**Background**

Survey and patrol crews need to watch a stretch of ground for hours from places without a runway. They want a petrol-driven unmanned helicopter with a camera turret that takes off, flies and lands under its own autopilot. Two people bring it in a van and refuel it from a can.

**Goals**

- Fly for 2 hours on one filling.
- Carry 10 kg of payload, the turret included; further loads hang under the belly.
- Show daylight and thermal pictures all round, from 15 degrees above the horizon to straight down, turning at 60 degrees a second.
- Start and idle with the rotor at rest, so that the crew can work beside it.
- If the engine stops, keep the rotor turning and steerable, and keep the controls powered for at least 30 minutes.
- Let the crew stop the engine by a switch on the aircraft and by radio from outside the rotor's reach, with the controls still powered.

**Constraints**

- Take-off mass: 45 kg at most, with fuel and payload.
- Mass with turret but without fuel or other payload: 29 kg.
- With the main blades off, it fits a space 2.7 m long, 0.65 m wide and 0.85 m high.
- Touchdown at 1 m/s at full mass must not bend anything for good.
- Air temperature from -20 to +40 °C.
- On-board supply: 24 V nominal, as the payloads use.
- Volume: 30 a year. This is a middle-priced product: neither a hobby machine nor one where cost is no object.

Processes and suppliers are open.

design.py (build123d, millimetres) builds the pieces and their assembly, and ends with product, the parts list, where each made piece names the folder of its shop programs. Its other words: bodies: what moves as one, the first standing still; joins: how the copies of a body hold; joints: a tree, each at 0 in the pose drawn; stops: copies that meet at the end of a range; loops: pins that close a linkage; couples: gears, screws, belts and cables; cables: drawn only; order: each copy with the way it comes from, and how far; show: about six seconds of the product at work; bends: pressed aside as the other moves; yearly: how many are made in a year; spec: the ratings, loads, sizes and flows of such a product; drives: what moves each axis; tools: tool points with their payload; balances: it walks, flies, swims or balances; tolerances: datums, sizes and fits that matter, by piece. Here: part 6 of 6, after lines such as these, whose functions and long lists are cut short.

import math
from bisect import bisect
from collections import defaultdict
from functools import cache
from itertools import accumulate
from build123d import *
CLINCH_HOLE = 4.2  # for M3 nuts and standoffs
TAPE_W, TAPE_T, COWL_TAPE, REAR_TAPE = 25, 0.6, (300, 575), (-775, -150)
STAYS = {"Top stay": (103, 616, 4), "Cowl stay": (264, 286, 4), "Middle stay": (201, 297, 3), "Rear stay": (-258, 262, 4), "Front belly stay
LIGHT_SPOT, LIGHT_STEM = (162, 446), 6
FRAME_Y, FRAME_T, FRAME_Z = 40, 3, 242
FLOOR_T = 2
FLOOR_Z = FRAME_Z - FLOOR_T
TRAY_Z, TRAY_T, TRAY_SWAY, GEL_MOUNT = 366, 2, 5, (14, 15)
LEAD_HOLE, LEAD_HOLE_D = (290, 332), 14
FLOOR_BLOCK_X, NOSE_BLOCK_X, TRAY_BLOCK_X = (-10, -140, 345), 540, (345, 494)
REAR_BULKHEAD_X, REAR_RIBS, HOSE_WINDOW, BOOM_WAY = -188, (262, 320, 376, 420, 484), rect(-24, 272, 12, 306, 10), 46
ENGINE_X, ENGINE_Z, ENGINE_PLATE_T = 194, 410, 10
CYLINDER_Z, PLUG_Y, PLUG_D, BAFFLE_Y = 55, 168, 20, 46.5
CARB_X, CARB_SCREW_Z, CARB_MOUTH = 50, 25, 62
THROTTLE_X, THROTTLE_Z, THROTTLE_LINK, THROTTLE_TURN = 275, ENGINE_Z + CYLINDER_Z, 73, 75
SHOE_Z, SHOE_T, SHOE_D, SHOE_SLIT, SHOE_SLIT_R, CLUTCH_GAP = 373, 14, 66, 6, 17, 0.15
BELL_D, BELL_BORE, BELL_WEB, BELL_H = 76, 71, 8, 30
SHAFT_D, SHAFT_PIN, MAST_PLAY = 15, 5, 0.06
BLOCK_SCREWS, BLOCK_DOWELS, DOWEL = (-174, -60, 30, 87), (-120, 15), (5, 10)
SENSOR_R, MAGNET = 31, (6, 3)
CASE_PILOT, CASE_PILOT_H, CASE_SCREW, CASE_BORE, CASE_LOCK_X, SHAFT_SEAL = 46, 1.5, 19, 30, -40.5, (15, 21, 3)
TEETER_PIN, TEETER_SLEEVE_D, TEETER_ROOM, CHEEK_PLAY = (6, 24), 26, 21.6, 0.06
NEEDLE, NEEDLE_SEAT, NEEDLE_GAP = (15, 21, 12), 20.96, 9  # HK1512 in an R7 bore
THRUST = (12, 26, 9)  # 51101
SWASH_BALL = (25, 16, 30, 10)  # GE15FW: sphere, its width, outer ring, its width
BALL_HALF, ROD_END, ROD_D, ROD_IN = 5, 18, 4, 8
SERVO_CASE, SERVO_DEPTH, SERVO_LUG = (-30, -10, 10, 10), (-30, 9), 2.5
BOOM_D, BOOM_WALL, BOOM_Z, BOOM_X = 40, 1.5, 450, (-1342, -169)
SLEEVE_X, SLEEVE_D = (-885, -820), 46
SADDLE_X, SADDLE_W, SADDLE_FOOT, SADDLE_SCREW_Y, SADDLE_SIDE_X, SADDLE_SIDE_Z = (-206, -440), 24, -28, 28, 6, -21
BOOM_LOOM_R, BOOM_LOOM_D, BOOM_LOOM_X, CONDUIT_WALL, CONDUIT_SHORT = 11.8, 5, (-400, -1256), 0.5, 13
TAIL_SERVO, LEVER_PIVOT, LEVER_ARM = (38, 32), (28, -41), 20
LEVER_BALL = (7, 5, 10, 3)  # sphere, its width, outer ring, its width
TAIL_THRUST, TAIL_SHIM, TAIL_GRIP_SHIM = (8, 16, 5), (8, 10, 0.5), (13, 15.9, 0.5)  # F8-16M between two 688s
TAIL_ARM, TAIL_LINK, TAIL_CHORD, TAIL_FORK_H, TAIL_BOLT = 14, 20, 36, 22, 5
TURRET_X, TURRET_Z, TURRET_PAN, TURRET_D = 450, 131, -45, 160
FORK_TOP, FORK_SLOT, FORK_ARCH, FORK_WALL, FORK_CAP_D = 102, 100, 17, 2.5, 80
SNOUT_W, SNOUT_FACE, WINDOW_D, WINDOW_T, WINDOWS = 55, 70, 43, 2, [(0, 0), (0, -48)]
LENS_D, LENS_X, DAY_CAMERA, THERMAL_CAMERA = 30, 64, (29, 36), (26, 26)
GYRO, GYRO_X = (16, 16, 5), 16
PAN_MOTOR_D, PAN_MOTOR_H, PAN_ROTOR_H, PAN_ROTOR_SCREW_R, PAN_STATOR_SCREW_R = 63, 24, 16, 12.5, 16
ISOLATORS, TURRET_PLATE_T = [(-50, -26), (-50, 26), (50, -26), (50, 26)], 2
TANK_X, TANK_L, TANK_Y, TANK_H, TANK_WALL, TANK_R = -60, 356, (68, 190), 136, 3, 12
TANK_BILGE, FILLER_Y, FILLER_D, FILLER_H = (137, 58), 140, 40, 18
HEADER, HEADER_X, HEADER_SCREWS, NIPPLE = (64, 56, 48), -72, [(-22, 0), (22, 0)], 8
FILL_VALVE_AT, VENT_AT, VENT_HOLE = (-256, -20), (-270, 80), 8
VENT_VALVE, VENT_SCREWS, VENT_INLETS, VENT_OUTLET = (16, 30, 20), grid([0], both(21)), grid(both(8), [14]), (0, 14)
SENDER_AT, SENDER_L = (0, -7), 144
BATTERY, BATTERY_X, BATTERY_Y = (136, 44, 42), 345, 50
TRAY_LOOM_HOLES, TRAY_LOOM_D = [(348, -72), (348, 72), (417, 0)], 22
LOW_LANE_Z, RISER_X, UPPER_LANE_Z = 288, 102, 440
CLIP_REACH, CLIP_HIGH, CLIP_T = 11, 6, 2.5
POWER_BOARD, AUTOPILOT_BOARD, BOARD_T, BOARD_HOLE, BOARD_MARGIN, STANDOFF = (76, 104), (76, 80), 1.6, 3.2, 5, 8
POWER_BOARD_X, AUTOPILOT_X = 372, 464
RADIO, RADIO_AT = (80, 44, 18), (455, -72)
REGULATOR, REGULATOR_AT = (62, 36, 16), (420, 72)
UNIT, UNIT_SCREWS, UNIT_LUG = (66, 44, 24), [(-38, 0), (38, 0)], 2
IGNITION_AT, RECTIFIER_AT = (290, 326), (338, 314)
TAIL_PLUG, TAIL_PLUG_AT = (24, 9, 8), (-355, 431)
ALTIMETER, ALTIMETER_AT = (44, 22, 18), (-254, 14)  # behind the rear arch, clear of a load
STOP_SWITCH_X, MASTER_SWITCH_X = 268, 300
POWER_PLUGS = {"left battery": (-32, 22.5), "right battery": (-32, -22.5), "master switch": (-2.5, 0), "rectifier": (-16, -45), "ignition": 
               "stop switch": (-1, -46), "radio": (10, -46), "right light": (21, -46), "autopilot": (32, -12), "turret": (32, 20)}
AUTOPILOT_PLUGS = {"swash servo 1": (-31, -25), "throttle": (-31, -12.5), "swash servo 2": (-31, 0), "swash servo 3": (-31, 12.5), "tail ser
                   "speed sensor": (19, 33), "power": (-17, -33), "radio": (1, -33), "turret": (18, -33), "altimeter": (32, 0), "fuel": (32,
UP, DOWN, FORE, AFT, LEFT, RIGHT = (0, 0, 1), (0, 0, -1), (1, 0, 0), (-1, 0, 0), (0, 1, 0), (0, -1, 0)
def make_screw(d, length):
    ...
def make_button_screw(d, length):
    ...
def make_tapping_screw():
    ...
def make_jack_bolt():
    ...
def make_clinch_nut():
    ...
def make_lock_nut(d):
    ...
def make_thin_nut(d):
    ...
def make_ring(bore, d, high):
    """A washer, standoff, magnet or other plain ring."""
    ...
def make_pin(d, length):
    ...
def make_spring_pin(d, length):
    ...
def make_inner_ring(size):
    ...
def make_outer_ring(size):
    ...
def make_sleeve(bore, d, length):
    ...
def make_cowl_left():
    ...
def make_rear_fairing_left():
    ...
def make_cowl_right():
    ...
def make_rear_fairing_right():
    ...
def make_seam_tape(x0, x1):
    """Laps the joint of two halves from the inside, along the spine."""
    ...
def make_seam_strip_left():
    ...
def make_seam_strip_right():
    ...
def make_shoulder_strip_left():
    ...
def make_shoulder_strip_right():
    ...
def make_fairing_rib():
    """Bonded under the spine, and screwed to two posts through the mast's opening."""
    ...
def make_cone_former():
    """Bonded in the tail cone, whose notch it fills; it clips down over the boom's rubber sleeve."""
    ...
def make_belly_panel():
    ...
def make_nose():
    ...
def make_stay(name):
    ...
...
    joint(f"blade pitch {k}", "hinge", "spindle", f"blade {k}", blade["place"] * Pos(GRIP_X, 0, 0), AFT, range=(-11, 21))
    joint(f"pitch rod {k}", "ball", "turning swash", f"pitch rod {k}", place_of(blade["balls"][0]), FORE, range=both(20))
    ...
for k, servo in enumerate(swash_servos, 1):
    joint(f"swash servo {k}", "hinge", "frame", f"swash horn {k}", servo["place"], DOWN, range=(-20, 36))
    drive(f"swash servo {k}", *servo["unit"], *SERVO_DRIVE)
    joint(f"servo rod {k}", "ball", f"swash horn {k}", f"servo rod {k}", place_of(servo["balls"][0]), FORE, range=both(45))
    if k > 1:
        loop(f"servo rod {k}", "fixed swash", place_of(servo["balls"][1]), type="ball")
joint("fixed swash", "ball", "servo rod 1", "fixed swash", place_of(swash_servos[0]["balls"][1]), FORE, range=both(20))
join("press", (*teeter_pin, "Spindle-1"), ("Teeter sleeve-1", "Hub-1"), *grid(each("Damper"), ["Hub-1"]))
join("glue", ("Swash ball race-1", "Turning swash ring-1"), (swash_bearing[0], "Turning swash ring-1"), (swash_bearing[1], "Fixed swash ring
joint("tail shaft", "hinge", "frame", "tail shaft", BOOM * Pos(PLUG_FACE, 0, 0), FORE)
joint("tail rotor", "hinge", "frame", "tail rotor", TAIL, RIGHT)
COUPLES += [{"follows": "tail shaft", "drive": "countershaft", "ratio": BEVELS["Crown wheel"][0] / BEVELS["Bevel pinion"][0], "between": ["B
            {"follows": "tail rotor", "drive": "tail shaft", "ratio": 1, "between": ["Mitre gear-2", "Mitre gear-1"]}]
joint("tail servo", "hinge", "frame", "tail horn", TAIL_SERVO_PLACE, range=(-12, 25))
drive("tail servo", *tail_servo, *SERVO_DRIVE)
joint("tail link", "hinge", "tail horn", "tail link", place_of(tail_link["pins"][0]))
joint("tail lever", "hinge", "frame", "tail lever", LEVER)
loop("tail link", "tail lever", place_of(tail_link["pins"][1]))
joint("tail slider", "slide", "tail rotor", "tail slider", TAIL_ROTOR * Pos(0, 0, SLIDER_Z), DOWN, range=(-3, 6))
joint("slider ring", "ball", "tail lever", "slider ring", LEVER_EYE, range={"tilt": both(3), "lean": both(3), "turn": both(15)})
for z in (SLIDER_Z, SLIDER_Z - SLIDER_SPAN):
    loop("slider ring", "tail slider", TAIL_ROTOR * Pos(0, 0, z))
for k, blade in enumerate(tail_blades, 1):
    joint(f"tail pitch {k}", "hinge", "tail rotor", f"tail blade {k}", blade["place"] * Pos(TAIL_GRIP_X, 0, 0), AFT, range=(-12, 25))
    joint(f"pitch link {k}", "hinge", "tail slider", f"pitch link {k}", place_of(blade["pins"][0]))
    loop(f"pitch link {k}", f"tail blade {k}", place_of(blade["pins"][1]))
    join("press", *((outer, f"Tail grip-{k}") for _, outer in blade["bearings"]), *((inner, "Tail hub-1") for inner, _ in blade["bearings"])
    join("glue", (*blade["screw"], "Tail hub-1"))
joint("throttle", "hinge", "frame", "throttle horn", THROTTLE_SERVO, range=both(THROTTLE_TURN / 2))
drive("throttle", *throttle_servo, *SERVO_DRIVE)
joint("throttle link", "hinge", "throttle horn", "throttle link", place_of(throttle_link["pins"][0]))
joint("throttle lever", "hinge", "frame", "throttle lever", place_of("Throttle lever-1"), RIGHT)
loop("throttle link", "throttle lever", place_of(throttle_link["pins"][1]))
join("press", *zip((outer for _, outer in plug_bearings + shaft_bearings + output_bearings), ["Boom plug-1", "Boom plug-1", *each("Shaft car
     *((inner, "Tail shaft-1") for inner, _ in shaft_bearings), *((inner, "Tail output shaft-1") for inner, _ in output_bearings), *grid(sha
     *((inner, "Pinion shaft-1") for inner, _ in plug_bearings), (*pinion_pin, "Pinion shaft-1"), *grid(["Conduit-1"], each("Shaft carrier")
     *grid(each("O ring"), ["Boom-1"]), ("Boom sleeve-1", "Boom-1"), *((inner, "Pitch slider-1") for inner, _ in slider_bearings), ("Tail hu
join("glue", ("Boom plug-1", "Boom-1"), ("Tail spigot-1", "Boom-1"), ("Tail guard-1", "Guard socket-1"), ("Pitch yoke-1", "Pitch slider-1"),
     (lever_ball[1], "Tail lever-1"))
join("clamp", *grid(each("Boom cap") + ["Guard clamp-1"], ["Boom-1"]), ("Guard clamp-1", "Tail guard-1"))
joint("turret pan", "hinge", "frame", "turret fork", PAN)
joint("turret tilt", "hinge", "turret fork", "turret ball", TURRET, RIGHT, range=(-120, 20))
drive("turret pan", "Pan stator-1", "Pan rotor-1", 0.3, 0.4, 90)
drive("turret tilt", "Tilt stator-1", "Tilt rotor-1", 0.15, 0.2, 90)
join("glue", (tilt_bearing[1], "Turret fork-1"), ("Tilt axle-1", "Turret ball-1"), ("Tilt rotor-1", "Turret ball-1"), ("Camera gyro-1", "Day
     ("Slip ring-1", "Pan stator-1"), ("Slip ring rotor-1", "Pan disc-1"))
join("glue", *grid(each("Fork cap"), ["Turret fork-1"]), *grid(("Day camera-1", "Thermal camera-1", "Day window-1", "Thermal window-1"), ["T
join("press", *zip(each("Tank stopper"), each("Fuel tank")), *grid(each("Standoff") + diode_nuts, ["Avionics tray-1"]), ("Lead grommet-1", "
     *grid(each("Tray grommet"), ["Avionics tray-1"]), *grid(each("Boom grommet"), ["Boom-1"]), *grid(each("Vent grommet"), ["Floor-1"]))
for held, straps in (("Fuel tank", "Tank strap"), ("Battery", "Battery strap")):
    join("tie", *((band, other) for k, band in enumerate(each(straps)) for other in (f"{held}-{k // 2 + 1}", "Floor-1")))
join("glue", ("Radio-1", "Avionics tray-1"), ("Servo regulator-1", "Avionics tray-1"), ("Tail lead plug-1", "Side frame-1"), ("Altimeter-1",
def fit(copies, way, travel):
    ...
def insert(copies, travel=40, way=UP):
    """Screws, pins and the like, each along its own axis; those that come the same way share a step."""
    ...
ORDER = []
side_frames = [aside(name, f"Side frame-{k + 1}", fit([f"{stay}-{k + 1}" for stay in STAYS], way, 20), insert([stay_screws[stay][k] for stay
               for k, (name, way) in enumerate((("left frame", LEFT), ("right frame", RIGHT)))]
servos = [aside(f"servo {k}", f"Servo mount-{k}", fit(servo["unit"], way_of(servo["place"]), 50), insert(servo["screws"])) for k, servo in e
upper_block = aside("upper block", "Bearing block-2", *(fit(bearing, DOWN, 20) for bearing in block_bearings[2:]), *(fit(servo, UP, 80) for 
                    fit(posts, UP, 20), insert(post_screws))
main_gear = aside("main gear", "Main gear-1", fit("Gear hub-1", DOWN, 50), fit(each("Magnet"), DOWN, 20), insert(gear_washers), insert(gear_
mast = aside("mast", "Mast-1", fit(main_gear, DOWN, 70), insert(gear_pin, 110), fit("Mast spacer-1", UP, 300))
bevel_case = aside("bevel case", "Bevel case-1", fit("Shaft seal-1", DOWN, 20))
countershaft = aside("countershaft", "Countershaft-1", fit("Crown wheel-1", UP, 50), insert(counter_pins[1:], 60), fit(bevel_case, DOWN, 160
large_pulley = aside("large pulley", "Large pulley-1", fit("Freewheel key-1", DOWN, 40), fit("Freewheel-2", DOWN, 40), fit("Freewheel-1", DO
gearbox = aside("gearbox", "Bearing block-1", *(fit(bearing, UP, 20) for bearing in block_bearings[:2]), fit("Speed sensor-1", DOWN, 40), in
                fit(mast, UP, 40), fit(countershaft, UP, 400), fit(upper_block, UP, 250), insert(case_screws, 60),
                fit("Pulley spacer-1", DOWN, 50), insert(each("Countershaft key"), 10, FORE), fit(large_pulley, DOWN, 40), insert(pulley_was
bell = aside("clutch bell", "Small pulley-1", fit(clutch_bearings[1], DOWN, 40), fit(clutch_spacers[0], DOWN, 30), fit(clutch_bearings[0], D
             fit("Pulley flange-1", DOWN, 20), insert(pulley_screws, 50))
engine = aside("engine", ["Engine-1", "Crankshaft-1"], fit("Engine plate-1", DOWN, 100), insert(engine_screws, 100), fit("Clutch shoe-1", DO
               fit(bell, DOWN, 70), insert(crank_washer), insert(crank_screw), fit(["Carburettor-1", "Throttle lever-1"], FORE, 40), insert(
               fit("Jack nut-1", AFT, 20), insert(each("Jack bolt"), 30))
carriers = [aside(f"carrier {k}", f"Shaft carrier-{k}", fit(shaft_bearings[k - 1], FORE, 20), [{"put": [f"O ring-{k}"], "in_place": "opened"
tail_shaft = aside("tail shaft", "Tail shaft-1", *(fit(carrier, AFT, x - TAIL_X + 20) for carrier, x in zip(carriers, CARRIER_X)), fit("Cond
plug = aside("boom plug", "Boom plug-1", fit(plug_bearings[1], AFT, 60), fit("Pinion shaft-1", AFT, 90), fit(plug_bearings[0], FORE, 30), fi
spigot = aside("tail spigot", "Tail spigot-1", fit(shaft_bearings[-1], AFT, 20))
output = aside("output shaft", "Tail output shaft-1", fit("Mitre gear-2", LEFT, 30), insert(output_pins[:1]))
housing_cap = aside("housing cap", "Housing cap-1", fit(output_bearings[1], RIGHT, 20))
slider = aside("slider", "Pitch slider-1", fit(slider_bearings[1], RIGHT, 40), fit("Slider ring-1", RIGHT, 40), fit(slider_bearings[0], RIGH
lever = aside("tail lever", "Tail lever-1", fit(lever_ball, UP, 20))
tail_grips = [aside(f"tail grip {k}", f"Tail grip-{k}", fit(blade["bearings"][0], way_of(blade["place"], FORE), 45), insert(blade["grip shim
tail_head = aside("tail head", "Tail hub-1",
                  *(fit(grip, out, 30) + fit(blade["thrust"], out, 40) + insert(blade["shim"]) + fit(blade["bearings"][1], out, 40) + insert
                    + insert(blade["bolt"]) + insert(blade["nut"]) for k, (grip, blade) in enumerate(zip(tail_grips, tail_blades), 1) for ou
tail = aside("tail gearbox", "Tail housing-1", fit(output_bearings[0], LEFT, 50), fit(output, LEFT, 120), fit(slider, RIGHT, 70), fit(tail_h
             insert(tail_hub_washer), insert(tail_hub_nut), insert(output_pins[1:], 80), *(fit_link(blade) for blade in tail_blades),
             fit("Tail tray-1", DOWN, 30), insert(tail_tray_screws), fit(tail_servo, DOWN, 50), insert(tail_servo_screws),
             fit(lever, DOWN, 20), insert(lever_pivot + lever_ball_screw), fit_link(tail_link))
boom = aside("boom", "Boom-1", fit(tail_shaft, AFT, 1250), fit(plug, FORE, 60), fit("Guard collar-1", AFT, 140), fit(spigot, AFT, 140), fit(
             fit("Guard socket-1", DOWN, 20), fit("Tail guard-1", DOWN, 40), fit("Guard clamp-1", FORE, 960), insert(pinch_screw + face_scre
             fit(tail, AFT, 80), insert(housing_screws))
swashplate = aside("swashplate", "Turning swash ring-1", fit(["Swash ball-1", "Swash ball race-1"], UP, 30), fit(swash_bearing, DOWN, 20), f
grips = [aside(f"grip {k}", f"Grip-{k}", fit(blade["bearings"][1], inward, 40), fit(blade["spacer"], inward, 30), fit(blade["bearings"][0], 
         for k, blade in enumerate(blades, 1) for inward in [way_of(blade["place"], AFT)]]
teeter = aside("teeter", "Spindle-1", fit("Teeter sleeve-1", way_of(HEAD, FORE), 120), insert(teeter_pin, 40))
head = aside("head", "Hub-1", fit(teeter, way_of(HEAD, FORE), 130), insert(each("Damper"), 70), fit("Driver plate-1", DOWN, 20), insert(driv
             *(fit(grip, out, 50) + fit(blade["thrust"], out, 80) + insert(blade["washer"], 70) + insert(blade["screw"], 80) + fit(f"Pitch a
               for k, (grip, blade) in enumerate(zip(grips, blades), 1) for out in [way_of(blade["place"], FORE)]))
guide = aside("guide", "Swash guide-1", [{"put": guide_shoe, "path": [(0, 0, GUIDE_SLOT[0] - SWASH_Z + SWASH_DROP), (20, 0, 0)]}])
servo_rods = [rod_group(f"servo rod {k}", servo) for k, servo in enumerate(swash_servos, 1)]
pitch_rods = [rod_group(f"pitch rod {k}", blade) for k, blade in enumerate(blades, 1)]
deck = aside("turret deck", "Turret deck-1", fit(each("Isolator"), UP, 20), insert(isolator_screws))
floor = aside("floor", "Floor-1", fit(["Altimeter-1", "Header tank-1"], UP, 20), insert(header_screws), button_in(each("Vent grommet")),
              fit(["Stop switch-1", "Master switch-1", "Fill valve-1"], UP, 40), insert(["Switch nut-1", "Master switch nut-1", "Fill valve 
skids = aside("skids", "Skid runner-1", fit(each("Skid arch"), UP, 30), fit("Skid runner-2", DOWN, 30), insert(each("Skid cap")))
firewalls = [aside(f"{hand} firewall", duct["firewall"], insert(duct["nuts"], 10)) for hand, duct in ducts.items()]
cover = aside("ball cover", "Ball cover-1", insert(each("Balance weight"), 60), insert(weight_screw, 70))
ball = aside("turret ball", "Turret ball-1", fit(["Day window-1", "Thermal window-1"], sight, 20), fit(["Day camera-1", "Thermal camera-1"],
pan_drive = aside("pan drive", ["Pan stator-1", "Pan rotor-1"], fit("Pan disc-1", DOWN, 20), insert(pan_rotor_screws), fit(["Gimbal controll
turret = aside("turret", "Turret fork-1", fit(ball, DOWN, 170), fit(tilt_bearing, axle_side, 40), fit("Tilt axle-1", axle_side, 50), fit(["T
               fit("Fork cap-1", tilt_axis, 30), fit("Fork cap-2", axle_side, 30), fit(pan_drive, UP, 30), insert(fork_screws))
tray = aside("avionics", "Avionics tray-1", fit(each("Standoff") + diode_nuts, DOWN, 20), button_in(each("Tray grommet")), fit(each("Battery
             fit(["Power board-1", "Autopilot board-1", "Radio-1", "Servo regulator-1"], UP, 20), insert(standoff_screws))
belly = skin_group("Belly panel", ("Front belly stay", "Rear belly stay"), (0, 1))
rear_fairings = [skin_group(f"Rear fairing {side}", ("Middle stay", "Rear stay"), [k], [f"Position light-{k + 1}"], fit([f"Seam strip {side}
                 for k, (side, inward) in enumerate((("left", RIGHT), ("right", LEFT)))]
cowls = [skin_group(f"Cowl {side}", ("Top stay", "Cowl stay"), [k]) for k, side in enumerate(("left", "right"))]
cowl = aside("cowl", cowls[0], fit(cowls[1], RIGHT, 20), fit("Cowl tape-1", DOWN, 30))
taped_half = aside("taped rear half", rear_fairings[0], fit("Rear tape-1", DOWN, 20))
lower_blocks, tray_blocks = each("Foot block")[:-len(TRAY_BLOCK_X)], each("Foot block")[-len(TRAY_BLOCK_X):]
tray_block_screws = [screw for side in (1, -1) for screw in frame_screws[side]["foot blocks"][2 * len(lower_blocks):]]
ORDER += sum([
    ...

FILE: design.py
    fit(turret, DOWN, 40), fit("Turret plate-1", UP, 130), insert(stator_screws + plate_screws, 130), fit(["Slip ring-1", "Slip ring rotor-1"], UP, 140),
    fit(tray_blocks, UP, 30), insert(tray_block_screws), fit(each("Gel mount"), UP, 30), fit(tray, UP, 60), insert(tray_screws), fit("Air filter-1", FORE, 40), fit("Air box-1", FORE, 60), insert(snorkel_screws, 70),
    fit("Fuel tank-1", LEFT, 150), fit("Fuel tank-2", RIGHT, 150), fit(each("Tank stopper"), UP, 160), fit(each("Tank cradle"), DOWN, 50), insert(cradle_screws),
    fit("Battery-1", LEFT, 100), fit("Battery-2", RIGHT, 100),
    [{"put": each("Tank strap") + each("Battery strap"), "in_place": "tied"}],
    fit("Nose-1", FORE, 260), insert(nose_screws), fit(belly, DOWN, 200), insert(skin_screws["Front belly stay"] + skin_screws["Rear belly stay"]),
    fit("Cone former-1", UP, 50),

    # The rear halves are welded on the bench, and the shell is sprung over the tanks and stays, and bonded to rib and former, which then come off with it; here the halves come from either side
    fit(taped_half, LEFT, 250), fit(rear_fairings[1], RIGHT, 240), fit(cowl, FORE, 780), insert([screw for stay in STAYS if "belly" not in stay for screw in skin_screws[stay]]),
    *(fit(f"Main blade-{k}", way_of(blade["place"], FORE), 50) + insert(blade["bolt"], 60) + insert(blade["nut"], 20) for k, blade in enumerate(blades, 1))], [])

# ---------------------------------------------------------------- cables and hoses
# Rails:  26 V, 12 A from the engine's alternator by the rectifier and a 15 A fuse to the power board's bus; about 5 A in flight, 12 A at most
#         22.2 V from two batteries, each through a 15 A fuse and a diode, then the master switch, to the same bus: they serve on the ground and as an hour's reserve, and are charged on the bench
#         8.4 V, 25 A from the servo regulator to the autopilot's servo rail, and through a 5 A fuse to each of the five servos (4 A each at stall)
#         the bus, fused at 3 A, through the slip ring to the gimbal controller and the video encoder, which feeds the cameras; the bus, fused at 2 A, to the radio
#         the bus, fused at 1 A, to the ignition, through the stop switch and a relay's resting contacts, which only the autopilot's kill output opens;
#         the radio has a kill line of its own to the ignition, so that the engine is stopped from outside the rotor's reach; the servos stay powered
#         5 V, 1 A from the power board to the relay and, each by its own fuse, the three sensors and the fuel senders; a second 5 V, 1 A for the position lights alone
#         the autopilot makes its 3.3 V from the servo rail, or from the first 5 V if that fails
# Drives: the engine is fired by the ignition unit and governed by the throttle servo; each servo has its own driver and position sensor, and a pulse output of the autopilot
#         the pan and tilt motors, their encoders and the gyro on the day camera hang on the gimbal controller, which the autopilot commands by a serial line
# Inputs: rotor speed on a timer input; each tank's level on an analogue input; satellite receiver, altimeter and radio on serial ports; gyro, accelerometer and barometer on the autopilot itself, on the sprung tray
# Video:  both cameras to the encoder in the turret's fork; from there 8 Mbit/s of H.265 by Ethernet through the slip ring, straight to the radio
def cable(d, *corners, finish="black rubber", bodies=("frame",)):
    """Straight runs, bent at each corner; bodies names the body of each corner, and its last one that of the rest."""
    corners, through = [Vector(c) for c in corners], []
    ways = [(b - a).normalized() for a, b in zip(corners, corners[1:])]
    for k, corner in enumerate(corners):
        before, after = ways[max(k - 1, 0)], ways[min(k, len(ways) - 1)]
        reach = 3.4 * d * math.tan(math.radians(before.get_angle(after) / 2))
        stations = [(corner - before * reach, before), (corner + after * reach, after)] if reach > 0.01 else [(corner, after)]
        through += [[bodies[min(k, len(bodies) - 1)], [round(v, 2) for v in spot], [round(v, 3) for v in way]] for spot, way in stations]
    return {"d": d, "finish": finish, "through": through}


def from_plug(board_x, spot, z):
    x, y = board_x + spot[0], spot[1]
    return (x, y, TRAY_Z + STANDOFF + BOARD_T), (x, y, z)


def power(name, z):
    return from_plug(POWER_BOARD_X, POWER_PLUGS[name], z)


def autopilot(name, z):
    return from_plug(AUTOPILOT_X, AUTOPILOT_PLUGS[name], z)


def loom(start, side, k, corners=None):
    """From a plug through the tray and along the loom on one side, as far as so many corners; k is the cable's place among the loom's four."""
    x, inner, outer = TRAY_LOOM_HOLES[-1][0] - 2, FRAME_Y - CLIP_HIGH, FRAME_Y + FRAME_T + CLIP_HIGH
    way = [(x, 4.5, start[1][2]), (x, 4.5, LOW_LANE_Z), (x, inner, LOW_LANE_Z), (RISER_X + 38, inner, LOW_LANE_Z), (RISER_X + 14, outer, LOW_LANE_Z), (RISER_X, outer, LOW_LANE_Z), (RISER_X, outer, UPPER_LANE_Z)]
    return *start, *(in_loom(corner, side, k) for corner in way[:corners])


def in_loom(corner, side, k):
    x, y, z = Vector(corner) + 1.6 * Vector(((-1, 1, -1), (-1, -1, 1), (1, -1, -1), (1, 1, 1))[k])
    return x, side * y, z


def low_lane(x, k):
    return in_loom((x, FRAME_Y - CLIP_HIGH, LOW_LANE_Z), -1, k)


def upper_lane(x, side, k):
    return in_loom((x, FRAME_Y + FRAME_T + CLIP_HIGH, UPPER_LANE_Z), side, k)


def servo_lead(k):
    return [point(swash_servos[k]["place"], x, y, -24) for x, y in ((26, -(30, 62, 42)[k]), (26, 0), (10, 0))]


def in_turret(*corners):
    return [point(TURRET, *corner) for corner in corners]


def hose(*corners):
    return cable(5, *corners, finish="#d9c21a plastic")


PLUG_CAP, TRAY_TOP = (ENGINE_X + PLUG_D / 2, PLUG_Y - 12, THROTTLE_Z), TRAY_Z + TRAY_T
FUEL_PLUG, SENDER_LEAD_X = AUTOPILOT_PLUGS["fuel"], TRAY_LOOM_HOLES[-1][0] + 3.5
VENT_Z, VENT_NIPPLE = point(VENT, z=VENT_OUTLET[1])[2], VENT_VALVE[0] / 2 + NIPPLE
IGNITION_END, TAIL_PLUG_Y = IGNITION_AT[0] + UNIT[0] / 2, FRAME_Y + FRAME_T + TAIL_PLUG[2] / 2
STOPPER_TOP, HEADER_BACK, HEADER_IN_Z = FRAME_Z + TANK_H + FILLER_H + 14, HEADER_X - HEADER[0] / 2 - NIPPLE, FRAME_Z + HEADER_INLETS[0][1]
SLIP_RING_TOP, IGNITION_FACE, TURRET_LEAD_X = PAN_Z + PAN_MOTOR_H + TURRET_PLATE_T + 2, FRAME_Y + FRAME_T + UNIT[2], TRAY_LOOM_HOLES[-1][0] + 4
CABLES = [
    *(cable(5, (BATTERY_X + BATTERY[0] / 2, s * 75, 264), (440, s * 75, 264), (440, s * 75, 320), (344, s * 75, 320), (344, s * 75, 422), *power(f"{side} battery", 422)[::-1], finish="#b3261e plastic")
      for s, side in ((1, "left"), (-1, "right"))),
    cable(5, *power("master switch", 428), (352, -75, 428), (352, -75, 346), (402, -54, 346), (402, -54, 310), (402, 0, 310), (MASTER_SWITCH_X, 0, 310), (MASTER_SWITCH_X, 0, FLOOR_Z + 30), finish="#b3261e plastic"),
    # The alternator's three phases, and the rectifier's output
    cable(4, (ENGINE_X + 26, -26, 430), (250, -26, 430), (250, -54, 430), (250, -54, 322), (RECTIFIER_AT[0] - UNIT[0] / 2, -54, 322)),
    cable(4, *power("rectifier", 404), (346, -66, 404), (346, -66, RECTIFIER_AT[1] + UNIT[1] / 2), finish="#b3261e plastic"),
    cable(4, *power("regulator", 424), (398, 72, 424), (398, 72, TRAY_TOP + REGULATOR[2]), finish="#b3261e plastic"),
    cable(5, *autopilot("regulator", 424), (442, 76, 424), (442, 76, TRAY_TOP + REGULATOR[2]), finish="#b3261e plastic"),
    cable(3.5, *power("autopilot", 396), *autopilot("power", 396)[::-1]),
    cable(3, *power("radio", 420), (425, -72, 420), (425, -72, TRAY_TOP + RADIO[2])),
    cable(3, *autopilot("radio", 410), (470, -72, 410), (470, -72, TRAY_TOP + RADIO[2])),
    cable(3, *power("ignition", 398), (353, 76, 398), (353, 76, 338), (340, 56, 338), (IGNITION_END, 56, 338)),
    cable(3, *loom(power("stop switch", 416), -1, 0, 3), low_lane(320, 0), (STOP_SWITCH_X, 0, LOW_LANE_Z), (STOP_SWITCH_X, 0, FLOOR_Z + 17)),
    # The radio's own kill line, and the engine's timing pick-up
    cable(2.5, (440, -72, TRAY_TOP + RADIO[2]), (440, -72, 442), (350, 66, 442), (350, 66, 326), (338, 56, 326), (IGNITION_END, 56, 326)),
    cable(3, (IGNITION_AT[0], 55, IGNITION_AT[1] + UNIT[1] / 2), (IGNITION_AT[0], 55, 430), (250, 26, 430), (ENGINE_X + 26, 26, 430)),
    cable(6, (270, IGNITION_FACE, 336), (270, PLUG_CAP[1], 336), (270, *PLUG_CAP[1:]), PLUG_CAP),
    cable(6, (LEAD_HOLE[0], FRAME_Y + FRAME_T, LEAD_HOLE[1]), (LEAD_HOLE[0], -PLUG_CAP[1], LEAD_HOLE[1]), (LEAD_HOLE[0], -PLUG_CAP[1], THROTTLE_Z), (PLUG_CAP[0], -PLUG_CAP[1], THROTTLE_Z)),
    cable(3, *loom(autopilot("swash servo 1", 408), -1, 3), upper_lane(-6, -1, 3), *servo_lead(0)),
    cable(3, *loom(autopilot("swash servo 2", 408), 1, 0), upper_lane(-68, 1, 0), (-68, 49, 530), *servo_lead(1)),
    cable(3, *loom(autopilot("swash servo 3", 408), 1, 1), upper_lane(58, 1, 1), (56, 52, 520), *servo_lead(2)),
    cable(3, *autopilot("throttle", 398), (338, -8, 398), (324, -19, 392), point(THROTTLE_SERVO, SERVO_CASE[0], 0, -24)),
    # The tail servo's lead parts at the frame and at the servo; its contacts are drawn through the conduit before their housings go on
    cable(3, *loom(autopilot("tail servo", 416), 1, 2), upper_lane(-310, 1, 2), (-332, TAIL_PLUG_Y, TAIL_PLUG_AT[1]), (TAIL_PLUG_AT[0] + TAIL_PLUG[0] / 2, TAIL_PLUG_Y, TAIL_PLUG_AT[1])),
    cable(3, (TAIL_PLUG_AT[0] - TAIL_PLUG[0] / 2, TAIL_PLUG_Y, TAIL_PLUG_AT[1]), (-378, TAIL_PLUG_Y, TAIL_PLUG_AT[1]), (BOOM_LOOM_X[0], TAIL_PLUG_Y, BOOM_Z), (BOOM_LOOM_X[0], BOOM_LOOM_R, BOOM_Z),
          (BOOM_LOOM_X[1], BOOM_LOOM_R, BOOM_Z), (BOOM_LOOM_X[1], TAIL_SERVO[1] + 1, BOOM_Z), point(TAIL_SERVO_PLACE, SERVO_CASE[0], 1, -25)),
    cable(3, *loom(autopilot("satellites", 420), 1, 3), upper_lane(-330, 1, 3), (-365, 52, 482), (-395, 0, 482), (SADDLE_X[1] + 22, 0, 482)),
    cable(2.5, *loom(autopilot("speed sensor", 424), -1, 1, 3), low_lane(150, 1), (90, 0, LOW_LANE_Z), (SENSOR_R, 0, LOW_LANE_Z), point(place_of("Speed sensor-1"), 0, 0, 34)),
    cable(2.5, *loom(autopilot("altimeter", 416), -1, 2, 3), low_lane(150, 2), (100, -14, 298), (-200, -14, 298), (*ALTIMETER_AT, 298), (*ALTIMETER_AT, FRAME_Z + ALTIMETER[2])),
    *(cable(2.5, *power(f"{side} light", 430), (389, s * 120, 430), (270, s * 195, 405), (LIGHT_SPOT[0], s * 197, 405), point(light, 0, 0, -24), point(light, 0, 0, -7))
      for s, side, light in zip((1, -1), ("left", "right"), AT["Position light"])),
    # The fuel senders' leads are laced to the looms
    *(cable(2.5, *from_plug(AUTOPILOT_X, (FUEL_PLUG[0], FUEL_PLUG[1] + 1.4 * s), 428), (SENDER_LEAD_X, 6 * s, 428), (SENDER_LEAD_X, 6 * s, 322), (400, 25 * s, 296), (88, 25 * s, 296), (88, 60 * s, 296), (88, 60 * s, 426),
            point(stopper, *SENDER_AT, 30), point(stopper, *SENDER_AT, 14)) for s, stopper in zip((1, -1), AT["Tank stopper"])),
    # The turret's leads end on each side of the slip ring
    cable(3, *power("turret", 404), (TURRET_LEAD_X, 2, 404), (TURRET_LEAD_X, 2, 320), (TURRET_X + 3, 3, 300), (TURRET_X + 3, 3, SLIP_RING_TOP)),
    cable(3, *autopilot("turret", 416), (TURRET_LEAD_X, -2, 416), (TURRET_LEAD_X, -2, 320), (TURRET_X + 3, -3, 300), (TURRET_X + 3, -3, SLIP_RING_TOP)),
    # Video: Ethernet from the slip ring to the radio's socket, and from the encoder to the slip ring
    cable(3, (TURRET_X + 8, 0, SLIP_RING_TOP), (TURRET_X + 8, 0, 304), (TURRET_X + 8, -52, 304), (TURRET_X + 8, -106, 330), (TURRET_X + 8, -106, 402), (TURRET_X + 8, -80, 402), (TURRET_X + 8, -80, TRAY_TOP + RADIO[2]),
          finish="#2f6fb5 plastic"),
    cable(2.5, *in_turret((2, 0, FORK_TOP), (2, 0, 83), (35, 0, 83), (35, 0, FORK_TOP - 10)), finish="#2f6fb5 plastic", bodies=["turret fork"]),
    cable(2.5, *in_turret((-22, 17, 95), (22, 17, 95)), bodies=["turret fork"]),
    cable(2.5, (TURRET_X - 3, 0, SLIP_RING_TOP), (TURRET_X - 3, 0, 280), (380, 0, 280), (380, 0, 256), (TURRET_X - PAN_MOTOR_D / 2, 0, 256)),
    cable(2.5, *in_turret((-2, 0, FORK_TOP), (-2, 0, 83), (-35, 0, 83), (-35, 0, FORK_TOP - 10)), bodies=["turret fork"]),
    cable(2.5, *in_turret((-42, 20, 96), (-42, 48, 96), (-28, 65, 60), (-28, 65, 28), (-14.2, 65, 14.2)), bodies=["turret fork"]),
    # Through the hollow tilt axle, and the gyro to the gimbal controller
    *(cable(2.5, *in_turret((38 + 2 * x, -20, 96), (38 + 2 * x, -48, 96), (x, -70, 55), (x, -70, -1), (x, -32, -1), (-14, -20, z / 2), (-14, 0, z), (back, 0, z)),
            bodies=["turret fork"] * 4 + ["turret ball"]) for x, z, back in ((1.5, 0, LENS_X - 24 - DAY_CAMERA[1]), (-1.5, WINDOWS[1][1], LENS_X - 24 - THERMAL_CAMERA[1]))),
    cable(2, *in_turret((-42, -20, 96), (-42, -48, 96), (0, -66, 55), (0, -66, 1.8), (0, -32, 1.8), (-6, -18, 17), (-6, 0, 17), (GYRO_X - GYRO[0] / 2, 0, 17)), bodies=["turret fork"] * 4 + ["turret ball"]),
    # Fuel: from each tank's pick-up to the header tank, through which the tanks level and are filled, and on to the carburettor; the hoses' clips are left out
    *(hose((TANK_X - 7, s * FILLER_Y, STOPPER_TOP), (TANK_X - 7, s * FILLER_Y, 430), (-184, s * 58, 430), (-184, s * 58, HEADER_IN_Z), (-140, s * 58, HEADER_IN_Z), (-140, s * 16, HEADER_IN_Z), (HEADER_BACK, s * 16, HEADER_IN_Z))
      for s in (1, -1)),

    hose((*FILL_VALVE_AT, FLOOR_Z + 12 + NIPPLE), (*FILL_VALVE_AT, HEADER_IN_Z), (-200, 0, HEADER_IN_Z), (HEADER_BACK, 0, HEADER_IN_Z)),
    hose(point(place_of("Header tank-1"), HEADER[0] / 2 + NIPPLE, *HEADER_OUTLET), (190, 10, 266), (215, 10, 292), (ENGINE_X + CARB_X + CARB_INLET[0], 10, 292), point(CARB, *CARB_INLET, -18 - NIPPLE)),
    # Both vents rise to the vent valve; its overflow ends overboard behind the rear arch, half a metre from the exhausts
    *(hose((TANK_X + 7, s * FILLER_Y, STOPPER_TOP), (TANK_X + 7, s * FILLER_Y, VENT_Z), (-150, y, VENT_Z), (REAR_BULKHEAD_X + VENT_NIPPLE, y, VENT_Z)) for s, (y, _) in zip((-1, 1), VENT_INLETS)),
    hose((REAR_BULKHEAD_X - VENT_NIPPLE, 0, VENT_Z), (-230, 0, VENT_Z), (*VENT_AT, VENT_Z), (*VENT_AT, FLOOR_Z - 15)),
]

if __name__ == "__main__":
    assembly = Compound(children=[
        *copies("Cowl left", make_cowl_left()),  # Cowl left
        *copies("Cowl right", make_cowl_right()),  # Cowl right
        *copies("Rear fairing left", make_rear_fairing_left()),  # Rear fairing left
        *copies("Rear fairing right", make_rear_fairing_right()),  # Rear fairing right
        *copies("Cowl tape", make_seam_tape(*COWL_TAPE)),  # Cowl tape
        *copies("Rear tape", make_seam_tape(*REAR_TAPE)),  # Rear tape
        *copies("Seam strip left", make_seam_strip_left()),  # Seam strip left
        *copies("Seam strip right", make_seam_strip_right()),  # Seam strip right
        *copies("Shoulder strip left", make_shoulder_strip_left()),  # Shoulder strip left
        *copies("Shoulder strip right", make_shoulder_strip_right()),  # Shoulder strip right
        *copies("Fairing rib", make_fairing_rib()),  # Fairing rib
        *copies("Cone former", make_cone_former()),  # Cone former
        *copies("Belly panel", make_belly_panel()),  # Belly panel
        *copies("Nose", make_nose()),  # Nose
        *copies("Top stay", make_stay("Top stay")),  # Top stay
        *copies("Cowl stay", make_stay("Cowl stay")),  # Cowl stay
        *copies("Middle stay", make_stay("Middle stay")),  # Middle stay
        *copies("Rear stay", make_stay("Rear stay")),  # Rear stay
        *copies("Front belly stay", make_stay("Front belly stay")),  # Front belly stay
        *copies("Rear belly stay", make_stay("Rear belly stay")),  # Rear belly stay
        *copies("Grommet M4", make_grommet(4)),  # Grommet M4
        *copies("Grommet M3", make_grommet(3)),  # Grommet M3
        *copies("Skin screw M4", make_button_screw(4, 12)),  # Skin screw M4
        *copies("Skin screw M3", make_button_screw(3, 12)),  # Skin screw M3
        *copies("Position light", make_position_light()),  # Position light
        *copies("Side frame", make_side_frame()),  # Side frame
        *copies("Front bulkhead", make_front_bulkhead()),  # Front bulkhead
        *copies("Rear bulkhead", make_rear_bulkhead()),  # Rear bulkhead
        *copies("Foot block", make_foot_block()),  # Foot block
        *copies("Frame spacer", make_frame_spacer()),  # Frame spacer
        *copies("Floor", make_floor()),  # Floor
        *copies("Tank cradle", make_tank_cradle()),  # Tank cradle
        *copies("Heat shield left", make_heat_shield_left()),  # Heat shield left
        *copies("Heat shield right", make_heat_shield_right()),  # Heat shield right
        *copies("Firewall left", make_firewall_left()),  # Firewall left
        *copies("Firewall right", make_firewall_right()),  # Firewall right
        *copies("Skid arch", make_skid_arch()),  # Skid arch
        *copies("Skid runner", make_skid_runner()),  # Skid runner
        *copies("Skid cap", make_skid_cap()),  # Skid cap
        *copies("Skid clamp", make_skid_clamp()),  # Skid clamp
        *copies("Engine", make_engine()),  # Engine
        *copies("Crankshaft", make_crankshaft()),  # Crankshaft
        *copies("Intake duct", make_intake_duct()),  # Intake duct
        *copies("Silencer", make_silencer()),  # Silencer
        *copies("Carburettor", make_carburettor()),  # Carburettor
        *copies("Throttle lever", make_throttle_lever()),  # Throttle lever
        *copies("Air filter", make_air_filter()),  # Air filter
        *copies("Air box", make_air_box()),  # Air box
        *copies("Engine plate", make_engine_plate()),  # Engine plate
        *copies("Jack bolt", make_jack_bolt()),  # Jack bolt
        *copies("Jack nut", make_thin_nut(6)),  # Jack nut
        *copies("Clutch shoe", make_clutch_shoe()),  # Clutch shoe
        *copies("Clutch bell", make_clutch_bell()),  # Clutch bell
        *copies("Clutch liner", make_ring(SHOE_D + 2 * CLUTCH_GAP, BELL_BORE - 0.1, BELL_H - BELL_WEB - 1)),  # Clutch liner
        *copies("Small pulley", make_small_pulley()),  # Small pulley
        *copies("Pulley flange", make_pulley_flange()),  # Pulley flange
        *copies("Large pulley", make_large_pulley()),  # Large pulley
        *copies("Large flange", make_large_flange()),  # Large flange
        *copies("Belt", make_belt()),  # Belt
        *copies("Freewheel", make_freewheel()),  # Freewheel
        *copies("Freewheel key", make_freewheel_key()),  # Freewheel key
        *copies("Bearing block", make_bearing_block()),  # Bearing block
        *copies("Bevel case", make_bevel_case()),  # Bevel case
        *copies("Shaft seal", make_ring(SHAFT_SEAL[0] - 0.2, SHAFT_SEAL[1] + 0.1, SHAFT_SEAL[2])),  # Shaft seal
        *copies("Countershaft", make_countershaft()),  # Countershaft
        *copies("Countershaft key", make_countershaft_key()),  # Countershaft key
        *copies("Pinion", make_pinion()),  # Pinion
        *copies("Crown wheel", make_bevel("Crown wheel")),  # Crown wheel
        *copies("Pulley spacer", make_pulley_spacer()),  # Pulley spacer
        *copies("Mast", make_mast()),  # Mast
        *copies("Mast spacer", make_mast_spacer()),  # Mast spacer
        *copies("Bearing spacer", make_bearing_spacer()),  # Bearing spacer
        *copies("Gear hub", make_gear_hub()),  # Gear hub
        *copies("Main gear", make_main_gear()),  # Main gear
        *copies("Magnet", make_ring(0, *MAGNET)),  # Magnet
        *copies("Speed sensor", make_speed_sensor()),  # Speed sensor
        *copies("Sensor nut", make_thin_nut(8)),  # Sensor nut
        *copies("Spring pin 5x28", make_spring_pin(5, 28)),  # Spring pin 5x28
        *copies("Spring pin 5x35", make_spring_pin(5, 35)),  # Spring pin 5x35
        *copies("Spring pin 3x16", make_spring_pin(3, 16)),  # Spring pin 3x16
        *copies("Washer M5", make_ring(5.3, 10, 1)),  # Washer M5
        *copies("Washer M8", make_ring(8.4, 16, 1.6)),  # Washer M8
        *copies("Wide washer M6", make_ring(6.4, 18, 1.6)),  # Wide washer M6
        *copies("Wide washer M8", make_ring(8.4, 24, 2)),  # Wide washer M8
        *copies("Hub", make_hub()),  # Hub
        *copies("Hub bolt", make_screw(4, 35)),  # Hub bolt
        *copies("Teeter sleeve", make_teeter_sleeve()),  # Teeter sleeve
        *copies("Teeter pin", make_pin(TEETER_PIN[0] + 0.01, TEETER_PIN[1])),  # Teeter pin
        *copies("Damper", make_damper()),  # Damper
        *copies("Spindle", make_spindle()),  # Spindle
        *copies("Grip", make_grip()),  # Grip
        *copies("Needle bearing", make_sleeve(NEEDLE[0] + 0.04, *NEEDLE[1:])),  # Needle bearing
        *copies("Needle spacer", make_needle_spacer()),  # Needle spacer
        *copies("Pitch arm", make_pitch_arm()),  # Pitch arm
        *copies("Driver plate", make_driver_plate()),  # Driver plate
        *copies("Slide shoe", make_slide_shoe()),  # Slide shoe
        *copies("Main blade", make_main_blade()),  # Main blade
        *copies("Blade bolt", make_button_screw(8, 48)),  # Blade bolt
        *copies("Thrust housing race", make_ring(THRUST[0] + 1, THRUST[1], THRUST[2] - 3.02)),  # Thrust housing race
        *copies("Thrust shaft race", make_ring(THRUST[0], THRUST[1], 3)),  # Thrust shaft race
        *copies("Swash ball", make_bearing_ball(SHAFT_D, SWASH_BALL)),  # Swash ball
        *copies("Swash ball race", make_ball_race(SWASH_BALL)),  # Swash ball race
        *copies("Swash bearing inner", make_inner_ring("6807")),  # Swash bearing inner
        *copies("Swash bearing outer", make_outer_ring("6807")),  # Swash bearing outer
        *copies("Turning swash ring", make_turning_swash_ring()),  # Turning swash ring
        *copies("Fixed swash ring", make_fixed_swash_ring()),  # Fixed swash ring
        *copies("Guide pin", make_guide_pin()),  # Guide pin
        *copies("Swash guide", make_swash_guide()),  # Swash guide
        *copies("Servo mount", make_servo_mount()),  # Servo mount
        *copies("Servo", make_servo()),  # Servo
        *copies("Servo horn", make_servo_horn()),  # Servo horn
        *copies("Rod end", make_rod_end()),  # Rod end
        *copies("Rod end ball", make_rod_end_ball()),  # Rod end ball
        *copies("Rod nut", make_thin_nut(ROD_D)),  # Rod nut
        *copies("Pitch rod", make_pitch_rod()),  # Pitch rod
        *copies("Servo rod", make_servo_rod()),  # Servo rod
        *copies("Boom", make_boom()),  # Boom
        *copies("Boom saddle", make_boom_saddle()),  # Boom saddle
        *copies("Boom cap", make_boom_cap()),  # Boom cap
        *copies("Boom sleeve", make_ring(BOOM_D - 1, SLEEVE_D, SLEEVE_X[1] - SLEEVE_X[0])),  # Boom sleeve
        *copies("Boom plug", make_boom_plug()),  # Boom plug
        *copies("Pinion shaft", make_pinion_shaft()),  # Pinion shaft
        *copies("Shaft carrier", make_shaft_carrier()),  # Shaft carrier
        *copies("Conduit", make_conduit()),  # Conduit
        *copies("O ring", make_o_ring()),  # O ring
        *copies("Tail shaft", make_tail_shaft()),  # Tail shaft
        *copies("Bevel pinion", make_bevel("Bevel pinion")),  # Bevel pinion
        *copies("Mitre gear", make_bevel("Mitre gear")),  # Mitre gear
        *copies("Tail spigot", make_tail_spigot()),  # Tail spigot
        *copies("Tail housing", make_tail_housing()),  # Tail housing
        *copies("Housing cap", make_housing_cap()),  # Housing cap
        *copies("Tail output shaft", make_tail_output_shaft()),  # Tail output shaft
        *copies("Tail hub", make_tail_hub()),  # Tail hub
        *copies("Tail grip", make_tail_grip()),  # Tail grip
        *copies("Tail blade", make_tail_blade()),  # Tail blade
        *copies("Tail blade bolt", make_button_screw(TAIL_BOLT, 30)),  # Tail blade bolt
        *copies("Tail thrust housing race", make_ring(TAIL_THRUST[0] + 0.2, TAIL_THRUST[1] - 0.04, TAIL_THRUST[2] - 1.52)),  # Tail thrust housing race
        *copies("Tail thrust shaft race", make_ring(TAIL_THRUST[0], TAIL_THRUST[1] - 0.2, 1.5)),  # Tail thrust shaft race
        *copies("Tail grip shim", make_ring(*TAIL_GRIP_SHIM)),  # Tail grip shim
        *copies("Tail shim", make_ring(*TAIL_SHIM)),  # Tail shim
        *copies("Pitch slider", make_pitch_slider()),  # Pitch slider
        *copies("Pitch yoke", make_pitch_yoke()),  # Pitch yoke
        *copies("Slider ring", make_slider_ring()),  # Slider ring
        *copies("Tail tray", make_tail_tray()),  # Tail tray
        *copies("Tail lever", make_tail_lever()),  # Tail lever
        *copies("Lever ball", make_bearing_ball(3.1, LEVER_BALL)),  # Lever ball
        *copies("Lever ball race", make_ball_race(LEVER_BALL)),  # Lever ball race
        *copies("Pitch link", make_pitch_link()),  # Pitch link
        *copies("Servo link", make_servo_link()),  # Servo link
        *copies("Shoulder screw", make_shoulder_screw()),  # Shoulder screw
        *copies("Tail guard", make_tail_guard()),  # Tail guard
        *copies("Guard socket", make_guard_socket()),  # Guard socket
        *copies("Guard collar", make_guard_collar()),  # Guard collar
        *copies("Guard clamp", make_guard_clamp()),  # Guard clamp
        *copies("Turret fork", make_turret_fork()),  # Turret fork
        *copies("Fork cap", make_fork_cap()),  # Fork cap
        *copies("Turret ball", make_turret_ball()),  # Turret ball
        *copies("Ball cover", make_ball_cover()),  # Ball cover
        *copies("Balance weight", make_balance_weight()),  # Balance weight
        *copies("Pan disc", make_pan_disc()),  # Pan disc
        *copies("Turret plate", make_turret_plate()),  # Turret plate
        *copies("Turret deck", make_turret_deck()),  # Turret deck
        *copies("Tilt axle", make_tilt_axle()),  # Tilt axle
        *copies("Day camera", make_camera(*DAY_CAMERA)),  # Day camera
        *copies("Thermal camera", make_camera(*THERMAL_CAMERA)),  # Thermal camera
        *copies("Day window", make_ring(0, WINDOW_D, WINDOW_T)),  # Day window
        *copies("Thermal window", make_ring(0, WINDOW_D, WINDOW_T)),  # Thermal window
        *copies("Tilt stator", make_tilt_stator()),  # Tilt stator
        *copies("Tilt rotor", make_tilt_rotor()),  # Tilt rotor
        *copies("Pan stator", make_pan_stator()),  # Pan stator
        *copies("Pan rotor", make_pan_rotor()),  # Pan rotor
        *copies("Slip ring", make_slip_ring()),  # Slip ring
        *copies("Slip ring rotor", make_slip_ring_rotor()),  # Slip ring rotor
        *copies("Gimbal controller", make_box(40, 40, 10)),  # Gimbal controller
        *copies("Video encoder", make_box(40, 40, 10)),  # Video encoder
        *copies("Camera gyro", make_box(*GYRO)),  # Camera gyro
        *copies("Isolator", make_isolator()),  # Isolator
        *copies("Tapping screw", make_tapping_screw()),  # Tapping screw
        *copies("Fuel tank", make_fuel_tank()),  # Fuel tank
        *copies("Tank stopper", make_tank_stopper()),  # Tank stopper
        *copies("Tank strap", make_tank_strap()),  # Tank strap
        *copies("Header tank", make_header_tank()),  # Header tank
        *copies("Fill valve", make_fill_valve()),  # Fill valve
        *copies("Fill valve nut", make_thin_nut(8)),  # Fill valve nut
        *copies("Vent valve", make_vent_valve()),  # Vent valve
        *copies("Vent grommet", make_cable_grommet(5.2, VENT_HOLE, FLOOR_T)),  # Vent grommet
        *copies("Battery", make_box(*BATTERY)),  # Battery
        *copies("Battery strap", make_battery_strap()),  # Battery strap
        *copies("Avionics tray", make_avionics_tray()),  # Avionics tray
        *copies("Gel mount", make_gel_mount()),  # Gel mount
        *copies("Standoff", make_ring(3, CLINCH_HOLE, STANDOFF)),  # Standoff
        *copies("Power board", make_power_board()),  # Power board
        *copies("Battery diode", make_battery_diode()),  # Battery diode
        *copies("Autopilot board", make_autopilot_board()),  # Autopilot board
        *copies("Radio", make_radio()),  # Radio
        *copies("Servo regulator", make_box(*REGULATOR)),  # Servo regulator
        *copies("Ignition unit", make_lugged_unit()),  # Ignition unit
        *copies("Rectifier", make_lugged_unit()),  # Rectifier
        *copies("Tail lead plug", make_box(*TAIL_PLUG)),  # Tail lead plug
        *copies("Altimeter", make_box(*ALTIMETER)),  # Altimeter
        *copies("Satellite receiver", make_satellite_receiver()),  # Satellite receiver
        *copies("Stop switch", make_stop_switch()),  # Stop switch
        *copies("Switch nut", make_thin_nut(6)),  # Switch nut
        *copies("Master switch", make_master_switch()),  # Master switch
        *copies("Master switch nut", make_thin_nut(12)),  # Master switch nut
        *copies("Lead grommet", make_cable_grommet(6.5, LEAD_HOLE_D, FRAME_T)),  # Lead grommet
        *copies("Tray grommet", make_cable_grommet(18, TRAY_LOOM_D, TRAY_T)),  # Tray grommet
        *copies("Boom grommet", make_boom_grommet()),  # Boom grommet
        *copies("Loom clip", make_loom_clip()),  # Loom clip
        *copies("Bearing 6002 inner", make_inner_ring("6002")),  # Bearing 6002 inner
        *copies("Bearing 6002 outer", make_outer_ring("6002")),  # Bearing 6002 outer
        *copies("Bearing 6800 inner", make_inner_ring("6800")),  # Bearing 6800 inner
        *copies("Bearing 6800 outer", make_outer_ring("6800")),  # Bearing 6800 outer
        *copies("Bearing 688 inner", make_inner_ring("688")),  # Bearing 688 inner
        *copies("Bearing 688 outer", make_outer_ring("688")),  # Bearing 688 outer
        *copies("Bearing 6901 inner", make_inner_ring("6901")),  # Bearing 6901 inner
        *copies("Bearing 6901 outer", make_outer_ring("6901")),  # Bearing 6901 outer
        *copies("Bearing 6905 inner", make_inner_ring("6905")),  # Bearing 6905 inner
        *copies("Bearing 6905 outer", make_outer_ring("6905")),  # Bearing 6905 outer
        *copies("Button screw M3x10", make_button_screw(3, 10)),  # Button screw M3x10
        *copies("Button screw M4x12", make_button_screw(4, 12)),  # Button screw M4x12
        *copies("Button screw M4x8", make_button_screw(4, 8)),  # Button screw M4x8
        *copies("Button screw M5x12", make_button_screw(5, 12)),  # Button screw M5x12
        *copies("Button screw M5x16", make_button_screw(5, 16)),  # Button screw M5x16
        *copies("Button screw M5x8", make_button_screw(5, 8)),  # Button screw M5x8
        *copies("Clinch nut M3", make_clinch_nut()),  # Clinch nut M3
        *copies("Lock nut M4", make_lock_nut(4)),  # Lock nut M4
        *copies("Lock nut M5", make_lock_nut(5)),  # Lock nut M5
        *copies("Lock nut M8", make_lock_nut(8)),  # Lock nut M8
        *copies("Pin 5x10", make_pin(*DOWEL)),  # Pin 5x10
        *copies("Screw M3x12", make_screw(3, 12)),  # Screw M3x12
        *copies("Screw M3x14", make_screw(3, 14)),  # Screw M3x14
        *copies("Screw M3x16", make_screw(3, 16)),  # Screw M3x16
        *copies("Screw M3x20", make_screw(3, 20)),  # Screw M3x20
        *copies("Screw M3x6", make_screw(3, 6)),  # Screw M3x6
        *copies("Screw M3x8", make_screw(3, 8)),  # Screw M3x8
        *copies("Screw M4x10", make_screw(4, 10)),  # Screw M4x10
        *copies("Screw M4x16", make_screw(4, 16)),  # Screw M4x16
        *copies("Screw M4x20", make_screw(4, 20)),  # Screw M4x20
        *copies("Screw M4x35", make_screw(4, 35)),  # Screw M4x35
        *copies("Screw M5x16", make_screw(5, 16)),  # Screw M5x16
        *copies("Screw M5x20", make_screw(5, 20)),  # Screw M5x20
        *copies("Screw M5x30", make_screw(5, 30)),  # Screw M5x30
        *copies("Screw M5x35", make_screw(5, 35)),  # Screw M5x35
        *copies("Screw M6x20", make_screw(6, 20)),  # Screw M6x20
        *copies("Screw M8x16", make_screw(8, 16)),  # Screw M8x16
    ])

AXES_SHOWN = ("main rotor", "throttle", "swash servo 1", "swash servo 2", "swash servo 3", "tail servo", "turret pan", "turret tilt")
SHOW = [{"move": dict(zip(AXES_SHOWN, angles)), "seconds": 1.5, "steady": True}
        for angles in ((180, 30, 24, 24, 24, 20, -50, -30), (540, 34, 29, 8, 8, 12, 45, -90), (900, 25, 12, -4, 24, -10, 150, -20), (1080, 0, 0, 0, 0, 0, 0, 0))]

product = {
    "name": "Briz unmanned reconnaissance helicopter",
    "yearly": 30,
    "pieces": {name: words if "bought" in words else {"folder": name.lower().replace(" ", "_"), **words} for name, words in PIECES.items()},
    "bodies": BODIES, "joins": JOINS, "joints": JOINTS, "stops": STOPS, "loops": LOOPS, "couples": COUPLES, "bends": BENDS, "drives": DRIVES,
    "tools": [{"on": "Turret ball-1", "at": point(TURRET, SNOUT_FACE), "payload_kg": 0}, {"on": "Floor-1", "at": (FLOOR_BLOCK_X[0], 0, FLOOR_Z), "payload_kg": 10}],
    "cables": CABLES, "order": ORDER, "show": SHOW, "balances": True,
    # The dowels' holes are reamed through frames and bearing blocks at once, which then stay a marked set
    "tolerances": {"together": [["Side frame", "Bearing block"]]},
    "spec": {"grams": 29000, "volts": 24, "run_hours": 2},
}
